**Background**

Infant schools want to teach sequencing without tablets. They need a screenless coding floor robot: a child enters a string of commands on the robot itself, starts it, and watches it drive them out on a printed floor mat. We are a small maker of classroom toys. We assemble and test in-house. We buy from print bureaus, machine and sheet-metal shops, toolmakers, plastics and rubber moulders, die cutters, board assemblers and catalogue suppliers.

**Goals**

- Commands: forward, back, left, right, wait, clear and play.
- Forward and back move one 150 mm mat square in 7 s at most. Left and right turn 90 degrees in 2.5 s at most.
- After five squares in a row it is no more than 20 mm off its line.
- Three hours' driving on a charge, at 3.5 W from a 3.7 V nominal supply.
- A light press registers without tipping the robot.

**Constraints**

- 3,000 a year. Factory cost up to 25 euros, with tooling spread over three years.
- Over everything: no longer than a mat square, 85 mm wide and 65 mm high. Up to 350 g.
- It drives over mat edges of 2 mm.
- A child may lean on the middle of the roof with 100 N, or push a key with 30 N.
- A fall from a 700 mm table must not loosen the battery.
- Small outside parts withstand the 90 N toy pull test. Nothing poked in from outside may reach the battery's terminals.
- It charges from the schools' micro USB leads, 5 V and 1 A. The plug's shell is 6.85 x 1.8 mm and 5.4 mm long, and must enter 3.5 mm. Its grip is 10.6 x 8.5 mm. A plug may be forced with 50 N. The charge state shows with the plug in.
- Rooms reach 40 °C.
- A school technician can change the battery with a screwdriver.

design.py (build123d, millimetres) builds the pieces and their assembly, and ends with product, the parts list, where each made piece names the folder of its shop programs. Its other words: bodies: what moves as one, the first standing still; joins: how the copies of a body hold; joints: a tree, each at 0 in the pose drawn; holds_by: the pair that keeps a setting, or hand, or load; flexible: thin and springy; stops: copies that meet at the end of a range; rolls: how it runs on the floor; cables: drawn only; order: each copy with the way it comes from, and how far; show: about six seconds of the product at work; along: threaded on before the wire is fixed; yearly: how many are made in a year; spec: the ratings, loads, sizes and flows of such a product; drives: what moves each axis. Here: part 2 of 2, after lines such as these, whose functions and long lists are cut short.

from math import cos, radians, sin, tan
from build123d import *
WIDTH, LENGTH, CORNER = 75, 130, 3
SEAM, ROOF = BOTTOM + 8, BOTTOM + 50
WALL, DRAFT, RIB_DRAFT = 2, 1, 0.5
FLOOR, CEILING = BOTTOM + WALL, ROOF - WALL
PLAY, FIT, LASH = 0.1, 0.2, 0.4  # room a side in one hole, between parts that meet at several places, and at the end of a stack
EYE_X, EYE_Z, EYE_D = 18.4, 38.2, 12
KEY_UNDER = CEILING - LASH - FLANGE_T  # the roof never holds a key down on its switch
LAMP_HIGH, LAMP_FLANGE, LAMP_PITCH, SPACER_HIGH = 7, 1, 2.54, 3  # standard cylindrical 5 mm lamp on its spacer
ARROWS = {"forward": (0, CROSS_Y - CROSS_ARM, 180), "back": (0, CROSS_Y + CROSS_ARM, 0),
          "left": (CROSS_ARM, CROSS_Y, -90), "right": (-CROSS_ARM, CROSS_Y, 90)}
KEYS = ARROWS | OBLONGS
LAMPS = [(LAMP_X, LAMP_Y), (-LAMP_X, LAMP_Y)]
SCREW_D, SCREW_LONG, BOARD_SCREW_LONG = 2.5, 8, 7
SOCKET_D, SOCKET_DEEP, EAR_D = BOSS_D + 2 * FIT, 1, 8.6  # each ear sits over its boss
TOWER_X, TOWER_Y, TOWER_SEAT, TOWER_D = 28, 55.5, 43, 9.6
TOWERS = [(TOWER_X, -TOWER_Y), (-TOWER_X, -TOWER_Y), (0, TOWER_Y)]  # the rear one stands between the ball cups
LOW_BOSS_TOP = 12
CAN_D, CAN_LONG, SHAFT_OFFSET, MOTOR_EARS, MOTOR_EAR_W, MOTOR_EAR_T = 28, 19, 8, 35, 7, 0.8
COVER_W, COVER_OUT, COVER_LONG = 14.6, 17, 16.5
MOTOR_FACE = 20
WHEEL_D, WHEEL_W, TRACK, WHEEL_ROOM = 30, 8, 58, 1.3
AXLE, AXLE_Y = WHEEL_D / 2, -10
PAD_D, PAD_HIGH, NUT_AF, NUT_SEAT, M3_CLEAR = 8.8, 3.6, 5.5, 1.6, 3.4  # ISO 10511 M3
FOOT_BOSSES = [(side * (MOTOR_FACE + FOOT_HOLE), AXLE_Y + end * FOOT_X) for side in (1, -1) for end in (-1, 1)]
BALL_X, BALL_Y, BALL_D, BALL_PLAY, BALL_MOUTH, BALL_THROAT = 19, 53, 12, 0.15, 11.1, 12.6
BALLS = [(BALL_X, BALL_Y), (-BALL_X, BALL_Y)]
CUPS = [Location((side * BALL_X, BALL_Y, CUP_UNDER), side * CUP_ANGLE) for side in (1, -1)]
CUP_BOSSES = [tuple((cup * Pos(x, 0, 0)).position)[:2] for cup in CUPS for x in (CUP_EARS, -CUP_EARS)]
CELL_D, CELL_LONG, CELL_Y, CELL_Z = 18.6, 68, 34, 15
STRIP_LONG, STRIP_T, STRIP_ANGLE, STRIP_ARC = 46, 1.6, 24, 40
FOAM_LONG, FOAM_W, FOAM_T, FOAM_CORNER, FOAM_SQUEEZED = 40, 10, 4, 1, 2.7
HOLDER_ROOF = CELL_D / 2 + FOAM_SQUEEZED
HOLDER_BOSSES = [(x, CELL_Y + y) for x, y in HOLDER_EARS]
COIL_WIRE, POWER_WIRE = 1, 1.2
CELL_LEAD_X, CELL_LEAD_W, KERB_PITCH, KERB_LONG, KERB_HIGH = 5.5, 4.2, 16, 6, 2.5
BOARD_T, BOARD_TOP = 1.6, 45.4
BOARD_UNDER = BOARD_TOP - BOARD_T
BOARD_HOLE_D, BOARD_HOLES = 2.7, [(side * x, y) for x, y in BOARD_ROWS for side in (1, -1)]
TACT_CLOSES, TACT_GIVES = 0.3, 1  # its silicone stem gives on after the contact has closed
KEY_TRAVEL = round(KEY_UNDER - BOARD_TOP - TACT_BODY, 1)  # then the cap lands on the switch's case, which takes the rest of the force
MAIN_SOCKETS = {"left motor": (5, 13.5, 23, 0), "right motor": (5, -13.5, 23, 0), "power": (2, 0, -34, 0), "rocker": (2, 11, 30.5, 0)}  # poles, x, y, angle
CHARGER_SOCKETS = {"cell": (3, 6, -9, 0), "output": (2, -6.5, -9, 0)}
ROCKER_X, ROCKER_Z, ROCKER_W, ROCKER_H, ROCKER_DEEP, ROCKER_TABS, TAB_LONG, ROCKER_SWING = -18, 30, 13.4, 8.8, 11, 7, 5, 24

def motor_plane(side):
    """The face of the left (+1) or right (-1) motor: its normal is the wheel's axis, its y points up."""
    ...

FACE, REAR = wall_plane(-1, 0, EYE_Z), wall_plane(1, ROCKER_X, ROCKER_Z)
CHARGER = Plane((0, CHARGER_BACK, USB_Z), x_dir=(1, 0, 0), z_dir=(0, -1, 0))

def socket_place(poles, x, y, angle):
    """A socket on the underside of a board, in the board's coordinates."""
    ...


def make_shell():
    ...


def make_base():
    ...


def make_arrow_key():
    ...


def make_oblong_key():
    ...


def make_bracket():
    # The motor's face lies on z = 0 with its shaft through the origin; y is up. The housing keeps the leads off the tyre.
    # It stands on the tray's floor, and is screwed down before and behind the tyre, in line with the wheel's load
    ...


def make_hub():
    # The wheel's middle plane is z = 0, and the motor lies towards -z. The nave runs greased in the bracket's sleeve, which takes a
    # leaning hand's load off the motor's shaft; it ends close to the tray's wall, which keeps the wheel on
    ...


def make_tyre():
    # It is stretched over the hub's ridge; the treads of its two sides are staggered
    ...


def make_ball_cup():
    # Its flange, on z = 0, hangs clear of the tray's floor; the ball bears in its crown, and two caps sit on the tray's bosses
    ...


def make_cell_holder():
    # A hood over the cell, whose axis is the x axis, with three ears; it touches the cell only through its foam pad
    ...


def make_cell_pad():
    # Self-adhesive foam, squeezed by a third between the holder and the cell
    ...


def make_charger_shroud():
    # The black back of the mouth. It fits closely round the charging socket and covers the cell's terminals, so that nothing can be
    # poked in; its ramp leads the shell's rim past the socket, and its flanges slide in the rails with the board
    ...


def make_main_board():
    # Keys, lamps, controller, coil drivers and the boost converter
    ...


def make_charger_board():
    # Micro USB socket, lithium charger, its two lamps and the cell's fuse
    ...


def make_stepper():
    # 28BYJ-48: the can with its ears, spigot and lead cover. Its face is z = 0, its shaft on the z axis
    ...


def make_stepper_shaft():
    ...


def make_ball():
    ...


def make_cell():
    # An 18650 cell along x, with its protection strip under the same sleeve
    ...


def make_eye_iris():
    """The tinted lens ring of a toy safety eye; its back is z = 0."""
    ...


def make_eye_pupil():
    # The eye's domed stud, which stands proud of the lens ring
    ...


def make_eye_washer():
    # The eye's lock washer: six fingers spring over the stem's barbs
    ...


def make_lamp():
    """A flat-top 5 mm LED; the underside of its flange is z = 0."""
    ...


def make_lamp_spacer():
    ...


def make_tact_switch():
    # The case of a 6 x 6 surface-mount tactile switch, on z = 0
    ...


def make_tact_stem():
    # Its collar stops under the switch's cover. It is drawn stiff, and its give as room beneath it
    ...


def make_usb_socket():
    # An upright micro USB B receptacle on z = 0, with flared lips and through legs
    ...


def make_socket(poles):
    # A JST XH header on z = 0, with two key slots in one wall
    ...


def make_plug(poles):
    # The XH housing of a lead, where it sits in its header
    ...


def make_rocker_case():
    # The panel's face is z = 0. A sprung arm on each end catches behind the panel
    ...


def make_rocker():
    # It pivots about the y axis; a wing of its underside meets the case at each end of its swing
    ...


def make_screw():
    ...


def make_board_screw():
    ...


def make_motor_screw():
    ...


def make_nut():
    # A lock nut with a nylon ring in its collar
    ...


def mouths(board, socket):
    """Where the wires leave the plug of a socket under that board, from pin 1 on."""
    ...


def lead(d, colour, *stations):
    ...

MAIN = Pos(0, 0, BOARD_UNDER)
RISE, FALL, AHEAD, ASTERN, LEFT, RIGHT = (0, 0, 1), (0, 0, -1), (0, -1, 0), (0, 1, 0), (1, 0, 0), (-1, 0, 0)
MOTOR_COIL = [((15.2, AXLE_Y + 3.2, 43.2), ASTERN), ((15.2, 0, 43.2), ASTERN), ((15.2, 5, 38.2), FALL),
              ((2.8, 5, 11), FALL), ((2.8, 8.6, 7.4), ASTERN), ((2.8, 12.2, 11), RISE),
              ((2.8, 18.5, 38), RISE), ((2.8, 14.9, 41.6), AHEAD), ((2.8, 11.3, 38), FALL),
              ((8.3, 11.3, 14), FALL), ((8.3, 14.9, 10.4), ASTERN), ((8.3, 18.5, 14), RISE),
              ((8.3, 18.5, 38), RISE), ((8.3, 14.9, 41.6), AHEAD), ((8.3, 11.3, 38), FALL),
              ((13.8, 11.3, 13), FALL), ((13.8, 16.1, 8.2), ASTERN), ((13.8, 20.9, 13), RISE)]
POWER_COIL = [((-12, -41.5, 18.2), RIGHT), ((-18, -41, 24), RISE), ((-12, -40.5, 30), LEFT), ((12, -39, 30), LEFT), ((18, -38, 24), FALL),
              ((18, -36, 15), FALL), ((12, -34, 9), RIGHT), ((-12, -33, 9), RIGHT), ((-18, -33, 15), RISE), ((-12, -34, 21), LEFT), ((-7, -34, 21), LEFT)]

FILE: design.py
def motor_leads(side, socket):
    """Five wires side by side, from the motor's cover through their coil up into their plug."""
    top, wires = AXLE + SHAFT_OFFSET + COVER_OUT, []
    for k, (end, colour) in enumerate(zip(mouths(MAIN, socket), ("blue", "pink", "yellow", "orange", "red"))):
        coil = [((side * x - (COIL_WIRE + PLAY) * (k - 2), y, z), way) for (x, y, z), way in MOTOR_COIL]
        wires.append(lead(COIL_WIRE, colour, ((coil[0][0][0], AXLE_Y, top), RISE), *coil, (end, RISE)))
    return wires


def cell_leads():
    """Plus, minus and thermistor, along the floor under the motors to the charger; they lift out between the two cans."""
    out, reach, wires = (0, -cos(radians(STRIP_ANGLE)), -sin(radians(STRIP_ANGLE))), CELL_D / 2 + STRIP_T, []
    low = FLOOR + POWER_WIRE / 2 + PLAY
    for k, (end, colour) in enumerate(zip(mouths(CHARGER.location, CHARGER_SOCKETS["cell"]), ("red", "black", "white"))):
        x = CELL_LEAD_X - 1.3 * (k - 1)
        wires.append(lead(POWER_WIRE, colour, ((x, CELL_Y + reach * out[1], CELL_Z + reach * out[2]), out), ((x, 13, low), AHEAD),
                          ((x, -33, low), AHEAD), (end, AHEAD)))
    return wires


def power_leads():
    """From the charger through their coil to the main board."""
    starts, ends = mouths(CHARGER.location, CHARGER_SOCKETS["output"]), mouths(MAIN, MAIN_SOCKETS["power"])
    return [lead(POWER_WIRE, colour, (start, ASTERN), *[((x, y + side * (POWER_WIRE + PLAY) / 2, z), way) for (x, y, z), way in POWER_COIL],
                 ((end.X, end.Y, 27), RISE), (end, RISE))
            for start, end, colour, side in zip(starts, ends, ("red", "black"), (1, -1))]


def rocker_leads():
    """From the rocker's two tabs, across the cell holder, to the main board."""
    wires, bend = [], 3.2 * POWER_WIRE
    for x, y, end in zip((-ROCKER_TABS / 2, ROCKER_TABS / 2), (44, 42.5), mouths(MAIN, MAIN_SOCKETS["rocker"])):
        start, low = REAR.from_local_coords((x, 0, -ROCKER_DEEP - TAB_LONG)), end.Z - bend
        wires.append(lead(POWER_WIRE, "red", (start, AHEAD), ((start.X + start.Y - y, y, low), LEFT), ((end.X - bend, y, low), LEFT),
                          ((end.X, y - bend, low), AHEAD), ((end.X, end.Y + bend, low), AHEAD), (end, RISE)))
    return wires


if __name__ == "__main__":
    arrow, oblong, bracket, hub, tyre = make_arrow_key(), make_oblong_key(), make_bracket(), make_hub(), make_tyre()
    stepper, shaft, screw, board_screw, motor_screw, nut = make_stepper(), make_stepper_shaft(), make_screw(), make_board_screw(), make_motor_screw(), make_nut()
    iris, pupil, eye_washer, lamp, spacer, tact, stem = make_eye_iris(), make_eye_pupil(), make_eye_washer(), make_lamp(), make_lamp_spacer(), make_tact_switch(), make_tact_stem()
    ball, cup = make_ball(), make_ball_cup()
    sockets, plugs = {n: make_socket(n) for n in (2, 3, 5)}, {n: make_plug(n) for n in (2, 3, 5)}
    key_at = {name: Location((x, y, KEY_UNDER), angle) for name, (x, y, angle) in KEYS.items()}
    drives = [motor_plane(side).location for side in (1, -1)]
    wheels = [at * Pos(0, 0, TRACK / 2 - MOTOR_FACE) for at in drives]
    ears = [at * Pos(x, SHAFT_OFFSET, 0) for at in drives for x in (MOTOR_EARS / 2, -MOTOR_EARS / 2)]
    eyes = [FACE.location * Pos(x, 0, 0) for x in (EYE_X, -EYE_X)]
    motor_ports = [MAIN * socket_place(*MAIN_SOCKETS[name]) for name in ("left motor", "right motor")]
    pair_ports = [MAIN * socket_place(*MAIN_SOCKETS["power"]), MAIN * socket_place(*MAIN_SOCKETS["rocker"]), CHARGER.location * socket_place(*CHARGER_SOCKETS["output"])]
    cell_port = CHARGER.location * socket_place(*CHARGER_SOCKETS["cell"])
    assembly = Compound(children=[
        Location() * make_base(),  # Base-1
        Location() * make_shell(),  # Shell-1
        *[key_at[name] * arrow for name in ARROWS],  # Arrow key
        key_at["wait"] * oblong,  # Wait key-1
        key_at["clear"] * oblong,  # Clear key-1
        key_at["play"] * oblong,  # Play key-1
        *[at * iris for at in eyes],  # Eye iris
        *[at * pupil for at in eyes],  # Eye pupil
        *[at * Pos(0, 0, -WALL) * eye_washer for at in eyes],  # Eye washer
        MAIN * make_main_board(),  # Main board-1
        *[Pos(x, y, BOARD_TOP) * tact for x, y, _ in KEYS.values()],  # Tactile switch
        *[Pos(x, y, BOARD_TOP) * stem for x, y, _ in KEYS.values()],  # Switch stem
        *[Pos(x, y, BOARD_TOP + SPACER_HIGH) * lamp for x, y in LAMPS],  # Lamp
        *[Pos(x, y, BOARD_TOP) * spacer for x, y in LAMPS],  # Lamp spacer
        *[Location((x, y, BOARD_UNDER), (180, 0, 0)) * board_screw for x, y in BOARD_HOLES],  # Board screw
        CHARGER.location * make_charger_board(),  # Charger board-1
        CHARGER.location * Pos(0, 0, BOARD_T) * make_usb_socket(),  # USB socket-1
        CHARGER.location * Pos(0, 0, BOARD_T) * make_charger_shroud(),  # Charger shroud-1
        *[at * sockets[5] for at in motor_ports],  # Motor socket
        *[at * plugs[5] for at in motor_ports],  # Motor plug
        *[at * sockets[2] for at in pair_ports],  # Power socket
        *[at * plugs[2] for at in pair_ports],  # Power plug
        cell_port * sockets[3],  # Cell socket-1
        cell_port * plugs[3],  # Cell plug-1
        REAR.location * make_rocker_case(),  # Power switch-1
        REAR.location * Rotation(0, -ROCKER_SWING / 2, 0) * make_rocker(),  # Rocker-1
        *[at * bracket for at in drives],  # Motor bracket
        *[at * stepper for at in drives],  # Stepper motor
        *[at * shaft for at in drives],  # Stepper shaft
        *[at * Location((0, 0, -MOTOR_EAR_T), (180, 0, 0)) * motor_screw for at in ears],  # Motor screw
        *[at * Pos(0, 0, NUT_SEAT) * nut for at in ears],  # Motor nut
        *[at * hub for at in wheels],  # Wheel hub
        *[at * tyre for at in wheels],  # Tyre
        *[Pos(x, y, BALL_D / 2) * ball for x, y in BALLS],  # Ball
        *[at * cup for at in CUPS],  # Ball cup
        Pos(0, CELL_Y, CELL_Z) * make_cell(),  # Cell pack-1
        Pos(0, CELL_Y, CELL_Z) * make_cell_holder(),  # Cell holder-1
        Pos(0, CELL_Y, CELL_Z + HOLDER_ROOF - FOAM_T) * make_cell_pad(),  # Cell pad-1
        *[Pos(x, y, LOW_BOSS_TOP + WALL) * screw for x, y in FOOT_BOSSES + CUP_BOSSES],  # Screw
        *[Pos(x, y, CELL_Z + SOCKET_DEEP + WALL) * screw for x, y in HOLDER_BOSSES],  # Screw
        *[Location((x, y, TOWER_SEAT - WALL), (180, 0, 0)) * screw for x, y in TOWERS],  # Screw
    ])


def copies(name, first, last):
    return [f"{name}-{n}" for n in range(first, last + 1)]


def drive_steps(n, side):
    """A drive is built on the bench: nuts, motor, screws, then the wheel with its tyre."""
    out, back = [side, 0, 0], [-side, 0, 0]
    return [{"put": [f"Motor bracket-{n}"]},
            {"put": copies("Motor nut", 2 * n - 1, 2 * n), "from": out, "travel": 8},
            {"put": [f"Stepper motor-{n}", f"Stepper shaft-{n}"], "from": back, "travel": 30},
            {"put": copies("Motor screw", 2 * n - 1, 2 * n), "from": back, "travel": 30},
            {"group": f"wheel {n}", "steps": [{"put": [f"Wheel hub-{n}"]}, {"put": [f"Tyre-{n}"], "from": out, "travel": 12}]},
            {"put": [f"@wheel {n}"], "from": out, "travel": 15}]


CAPS = dict(zip(KEYS, copies("Arrow key", 1, 4) + ["Wait key-1", "Clear key-1", "Play key-1"]))
STEPPER = "28BYJ-48 geared stepper motor 5 V 0.25 A, 30 ohm coils, gearbox 32:1 with friction clutch, five-wire lead of 230"
TACT = f"tactile switch 6 x 6 x 8.5 SMD with silicone stem, 1 N, closes at {TACT_CLOSES} and gives to {TACT_GIVES} mm, 12 V 50 mA, with its own dome spring"
EYE = "toy safety eye 12 mm with barbed stem"
ROCKER = "KCD11 rocker switch on-off 3 A, snap-in, with its own over-centre spring"
ABOVE, BELOW = list(RISE), list(FALL)
SQUARE = 150  # one step on the mat

product = {
    "name": "Screenless coding floor robot",
    "yearly": 3000,
    "pieces": {
        "Base": {"folder": "base", "material": "ABS", "finish": "#f1efe8 plastic"},
        "Shell": {"folder": "shell", "material": "ABS", "finish": "#f1efe8 plastic"},
        "Arrow key": {"folder": "arrow_key", "material": "ABS", "finish": "#8f909a plastic"},
        "Wait key": {"folder": "oblong_key", "material": "ABS", "finish": "#38383e plastic"},
        "Clear key": {"folder": "oblong_key", "material": "ABS", "finish": "#e0475a plastic"},
        "Play key": {"folder": "oblong_key", "material": "ABS", "finish": "#f8f8f4 plastic"},
        "Motor bracket": {"folder": "motor_bracket", "material": "ABS", "finish": "black plastic"},
        "Wheel hub": {"folder": "wheel_hub", "material": "acetal (POM)", "finish": "#f1efe8 plastic"},
        "Tyre": {"folder": "tyre", "material": "rubber NR", "finish": "black rubber"},
        "Ball cup": {"folder": "ball_cup", "material": "acetal (POM)", "finish": "white plastic"},
        "Cell holder": {"folder": "cell_holder", "material": "ABS", "finish": "black plastic"},
        "Cell pad": {"folder": "cell_pad", "material": "foam", "finish": "dark grey rubber"},
        "Main board": {"folder": "main_board", "material": "FR4", "finish": "green plastic"},
        "Charger board": {"folder": "charger_board", "material": "FR4", "finish": "black plastic"},
        "Charger shroud": {"folder": "charger_shroud", "material": "ABS", "finish": "black plastic"},
        "Stepper motor": {"bought": STEPPER, "material": "steel DC01", "finish": "zinc steel", "grams": 33},
        "Stepper shaft": {"bought": STEPPER, "material": "brass C360", "finish": "brass", "grams": 2},
        "Ball": {"bought": "BALL 12"},
        "Cell pack": {"bought": "18650 lithium-ion pack 3.7 V 3500 mAh with protection circuit, 10k NTC thermistor and lead", "finish": "#2f6fc0 plastic", "grams": 48},
        "Eye iris": {"bought": EYE, "material": "PS", "finish": "#3f6484 plastic", "grams": 0.2},
        "Eye pupil": {"bought": EYE, "material": "PS", "finish": "#17181d plastic", "grams": 0.25},
        "Eye washer": {"bought": "push-on lock washer 10 mm for toy eyes", "material": "PA6", "finish": "white plastic", "grams": 0.1, "flexible": True},
        "Lamp": {"bought": "flat-top LED 5 mm, 7 high, water clear, white 3 V 20 mA", "finish": "clear", "grams": 0.3},
        "Lamp spacer": {"bought": "nylon lamp spacer 5 x 3", "material": "PA6", "finish": "black plastic", "grams": 0.1},
        "Tactile switch": {"bought": TACT, "finish": "black plastic", "grams": 0.25},
        "Switch stem": {"bought": TACT, "finish": "black plastic", "grams": 0.08},
        "USB socket": {"bought": "micro USB B socket, upright, through-hole, 5 V 1 A, black nickel shell", "finish": "blackened steel", "grams": 0.3},
        "Motor socket": {"bought": "JST XH header B5B-XH-A, 3 A", "finish": "white plastic", "grams": 0.5},
        "Motor plug": {"bought": "JST XH plug XHP-5 with crimp contacts, 3 A", "finish": "white plastic", "grams": 0.5},
        "Power socket": {"bought": "JST XH header B2B-XH-A, 3 A", "finish": "white plastic", "grams": 0.25},
        "Power plug": {"bought": "JST XH plug XHP-2 with crimp contacts, 3 A", "finish": "white plastic", "grams": 0.25},
        "Cell socket": {"bought": "JST XH header B3B-XH-A, 3 A", "finish": "white plastic", "grams": 0.3},
        "Cell plug": {"bought": "JST XH plug XHP-3 with crimp contacts, 3 A", "finish": "white plastic", "grams": 0.3},
        "Power switch": {"bought": ROCKER, "material": "PA6", "finish": "black plastic", "grams": 1.8},
        "Rocker": {"bought": ROCKER, "material": "PA6", "finish": "black plastic", "grams": 0.4},
        "Screw": {"bought": f"TAPPING {SCREW_D}x{SCREW_LONG}"},
        "Board screw": {"bought": f"TAPPING {SCREW_D}x{BOARD_SCREW_LONG}"},
        "Motor screw": {"bought": "ISO7045 M3x8"},
        "Motor nut": {"bought": "ISO10511 M3"},
    },
    "bodies": {
        "chassis": ["Base-1", "Shell-1"],
        "left wheel": ["Stepper shaft-1", "Wheel hub-1", "Tyre-1"],
        "right wheel": ["Stepper shaft-2", "Wheel hub-2", "Tyre-2"],
        "ball": ["Ball-1"],
        "second ball": ["Ball-2"],
        "rocker": ["Rocker-1"],
        **{f"{name} key": [cap, f"Switch stem-{n}"] for n, (name, cap) in enumerate(CAPS.items(), 1)},
    },
    "joins": [
        *[[f"Wheel hub-{n}", f"Stepper shaft-{n}", "press"] for n in (1, 2)],  # on crush ribs; the flats carry the torque
        *[[f"Tyre-{n}", f"Wheel hub-{n}", "press"] for n in (1, 2)],  # stretched over the ridge by hand, to 30.5 across; drawn as moulded
        *[[f"Eye washer-{n}", f"Eye pupil-{n}", "snap"] for n in (1, 2)],
        ["Power switch-1", "Shell-1", "snap"],
        ["Cell pad-1", "Cell holder-1", "glue"],  # by its own adhesive back
        *[[part, "Main board-1", "solder"] for part in copies("Tactile switch", 1, 7) + copies("Lamp", 1, 2) + copies("Motor socket", 1, 2) + copies("Power socket", 1, 2)],
        *[[part, "Charger board-1", "solder"] for part in ("USB socket-1", "Power socket-3", "Cell socket-1")],
        # The plugs are held by their contacts and a friction bump, and pull out by hand
        *[[f"{kind} plug-{n}", f"{kind} socket-{n}", "press"] for kind, count in (("Motor", 2), ("Power", 3), ("Cell", 1)) for n in range(1, count + 1)],
        # Each cap lies loose on its stem and can lift by its lash, until its flange meets the roof; it moves with the stem
        *[[cap, f"Switch stem-{n}", "rests"] for n, cap in enumerate(CAPS.values(), 1)],
    ],
    "joints": [
        {"name": "left wheel", "type": "hinge", "on": "chassis", "moves": "left wheel", "at": [TRACK / 2, AXLE_Y, AXLE], "axis": [1, 0, 0]},
        {"name": "right wheel", "type": "hinge", "on": "chassis", "moves": "right wheel", "at": [-TRACK / 2, AXLE_Y, AXLE], "axis": [1, 0, 0]},
        *[{"name": name, "type": "ball", "on": "chassis", "moves": name, "at": [x, y, BALL_D / 2], "axis": [1, 0, 0]}
          for name, (x, y) in zip(("ball", "second ball"), BALLS)],
        # The rocker is held by its own over-centre spring, and each key is returned by its switch's dome; neither is drawn
        {"name": "power", "type": "hinge", "on": "chassis", "moves": "rocker", "at": list(REAR.origin), "axis": list(REAR.y_dir),
         "range": [0, ROCKER_SWING], "holds_by": ["Power switch-1", "Rocker-1"]},
        *[{"name": f"{name} key", "type": "slide", "on": "chassis", "moves": f"{name} key", "at": [x, y, ROOF], "axis": BELOW, "range": [0, KEY_TRAVEL],
           "holds_by": [f"Tactile switch-{n}", f"Switch stem-{n}"]} for n, (name, (x, y, _)) in enumerate(KEYS.items(), 1)],
    ],
    "stops": [
        *[{"joint": "power", "at": at, "between": ["Rocker-1", "Power switch-1"]} for at in (0, ROCKER_SWING)],
        *[{"joint": f"{name} key", "at": 0, "between": [f"Switch stem-{n}", f"Tactile switch-{n}"]} for n, name in enumerate(KEYS, 1)],
        *[{"joint": f"{name} key", "at": KEY_TRAVEL, "between": [cap, f"Tactile switch-{n}"]} for n, (name, cap) in enumerate(CAPS.items(), 1)],
    ],
    # 2048 half steps a turn: 15 rpm is 512 Hz, under the 600 Hz at which the motor starts by itself. On the fitted tyres a square of 150
    # is 3206 half steps, a quarter turn on the spot 974. The motor gives its peak up to 120 Hz, and its rated torque at full speed.
    # Turning asks 0.005 N m, and a mat's edge of 2 asks 0.011. Pushed along by hand, the gearbox slips on its own clutch.
    "drives": [{"joint": f"{name} wheel", "by": [f"Stepper motor-{n}", f"Stepper shaft-{n}"], "rated": 0.012, "peak": 0.022, "speed": 90, "brake": False}
               for n, name in enumerate(("left", "right"), 1)],
    "rolls": {"along": list(AHEAD), "wheels": [["left wheel", "Tyre-1"], ["right wheel", "Tyre-2"], ["ball.turn", "Ball-1"], ["second ball.turn", "Ball-2"]]},
    # Rails: USB, 5 V at 0.6 A, from the socket in the mouth to the TP4056 on the charger board.
    #   Cell, 3.7 V at 0.95 A (1.25 A peak): pack with its own protection, three-wire lead (plus, minus, thermistor), resettable fuse
    #   of 1.5 A on the charger board, red and black pair, main board, red pair to the rocker and back, controller and lamps.
    #   5.9 V at 0.5 A (0.67 A peak): from the MT3608 on the main board to the motors' red wires.
    # Each stepper (0.17 A a coil, one and two coils on by turns, none at rest; no brake, no encoder) hangs by its five-wire lead and
    # an XH plug of 3 A on its own ULN2003 of 0.5 A a channel, which drops 0.9 V and leaves the coils their full 5 V.
    # The seven keys go to inputs of the ATmega328P. The rocker is the stop: it cuts the controller and the converter, and so both drives.
    # The other leads are cut to length and crimped into their plugs; the red pair is soldered to the rocker's tabs and sleeved
    "cables": [*motor_leads(1, MAIN_SOCKETS["left motor"]), *motor_leads(-1, MAIN_SOCKETS["right motor"]), *cell_leads(), *power_leads(), *rocker_leads()],
    "order": [
        {"put": ["Base-1"]},
        {"put": copies("Ball", 1, 2), "from": ABOVE, "travel": 50},
        {"put": copies("Ball cup", 1, 2), "from": ABOVE, "travel": 45},
        {"put": copies("Screw", 5, 8), "from": ABOVE, "travel": 45},
        {"put": ["Cell pack-1"], "from": ABOVE, "travel": 45},
        {"group": "holder", "steps": [{"put": ["Cell holder-1"]}, {"put": ["Cell pad-1"], "from": BELOW, "travel": 15}]},
        {"put": ["@holder"], "from": ABOVE, "travel": 45},
        {"put": copies("Screw", 9, 11), "from": ABOVE, "travel": 45},
        {"group": "left drive", "steps": drive_steps(1, 1)},
        {"put": ["@left drive"], "from": ABOVE, "travel": 50},
        {"put": copies("Screw", 1, 2), "from": ABOVE, "travel": 45},
        {"group": "right drive", "steps": drive_steps(2, -1)},
        {"put": ["@right drive"], "from": ABOVE, "travel": 50},
        {"put": copies("Screw", 3, 4), "from": ABOVE, "travel": 45},
        {"group": "charger", "steps": [
            {"put": ["Charger board-1"]},
            {"put": ["USB socket-1"], "from": list(AHEAD), "travel": 8},
            {"put": ["Power socket-3", "Cell socket-1"], "from": list(ASTERN), "travel": 8},
            {"put": ["Charger shroud-1"], "from": list(AHEAD), "travel": 8}]},
        {"put": ["@charger"], "from": ABOVE, "travel": 45},
        {"put": ["Power plug-3"], "from": list(ASTERN), "travel": 10},
        {"group": "top", "steps": [
            {"put": ["Shell-1"]},
            *[{"put": [f"Eye iris-{n}", f"Eye pupil-{n}"], "from": list(FACE.z_dir), "travel": 14} for n in (1, 2)],
            {"put": copies("Eye washer", 1, 2), "from": list(-FACE.z_dir), "travel": 10},
            {"put": list(CAPS.values()), "from": BELOW, "travel": 50},
            {"group": "main board", "steps": [
                {"put": ["Main board-1"]},
                *[{"put": [f"Tactile switch-{n}", f"Switch stem-{n}"], "from": ABOVE, "travel": 10} for n in range(1, 8)],
                {"put": copies("Lamp spacer", 1, 2), "from": ABOVE, "travel": 10},
                {"put": copies("Lamp", 1, 2), "from": ABOVE, "travel": 15},
                {"put": copies("Motor socket", 1, 2) + copies("Power socket", 1, 2), "from": BELOW, "travel": 8}]},
            {"put": ["@main board"], "from": BELOW, "travel": 50},
            {"put": copies("Board screw", 1, 8), "from": BELOW, "travel": 45},
            {"put": ["Power switch-1", "Rocker-1"], "from": list(REAR.z_dir), "travel": 22},
            # These plugs go in from above and in plain view, while the shell lies on its roof beside the tray
            {"put": copies("Motor plug", 1, 2) + copies("Power plug", 1, 2), "from": BELOW, "travel": 35}]},
        {"put": ["Cell plug-1"], "from": list(ASTERN), "travel": 10},
        {"put": ["@top"], "from": ABOVE, "travel": 45},
        {"put": copies("Screw", 12, 14), "from": BELOW, "travel": 50},
    ],
    "show": [
        {"move": {"power": ROCKER_SWING}, "seconds": 0.25},
        *[{"light": on, "seconds": 0.1} for on in (True, False, True, False, True)],
        *[{"move": {f"{name} key": to}, "seconds": 0.12} for name in ("forward", "play") for to in (KEY_TRAVEL, 0)],
        {"move": {"roll": SQUARE}, "seconds": 6.3, "steady": True},
    ],
    "spec": {"size": [WIDTH, None, None], "grams": 300, "volts": 3.7, "watts": 3.5, "run_hours": 3,
             "loads": [{"on": "Shell-1", "newtons": 100, "way": BELOW, "at": [0, AXLE_Y, ROOF]},  # a child who leans on it
                       {"on": CAPS["back"], "newtons": 100, "way": BELOW},  # the same, on the key in the roof's middle
                       {"on": "Play key-1", "newtons": 30, "way": BELOW},  # a child's thumb
                       {"on": "Eye pupil-1", "newtons": 90, "way": list(AHEAD)},  # the pull test for toys
                       {"on": "USB socket-1", "newtons": 50, "way": list(ASTERN)}]},  # a plug that is forced in
}
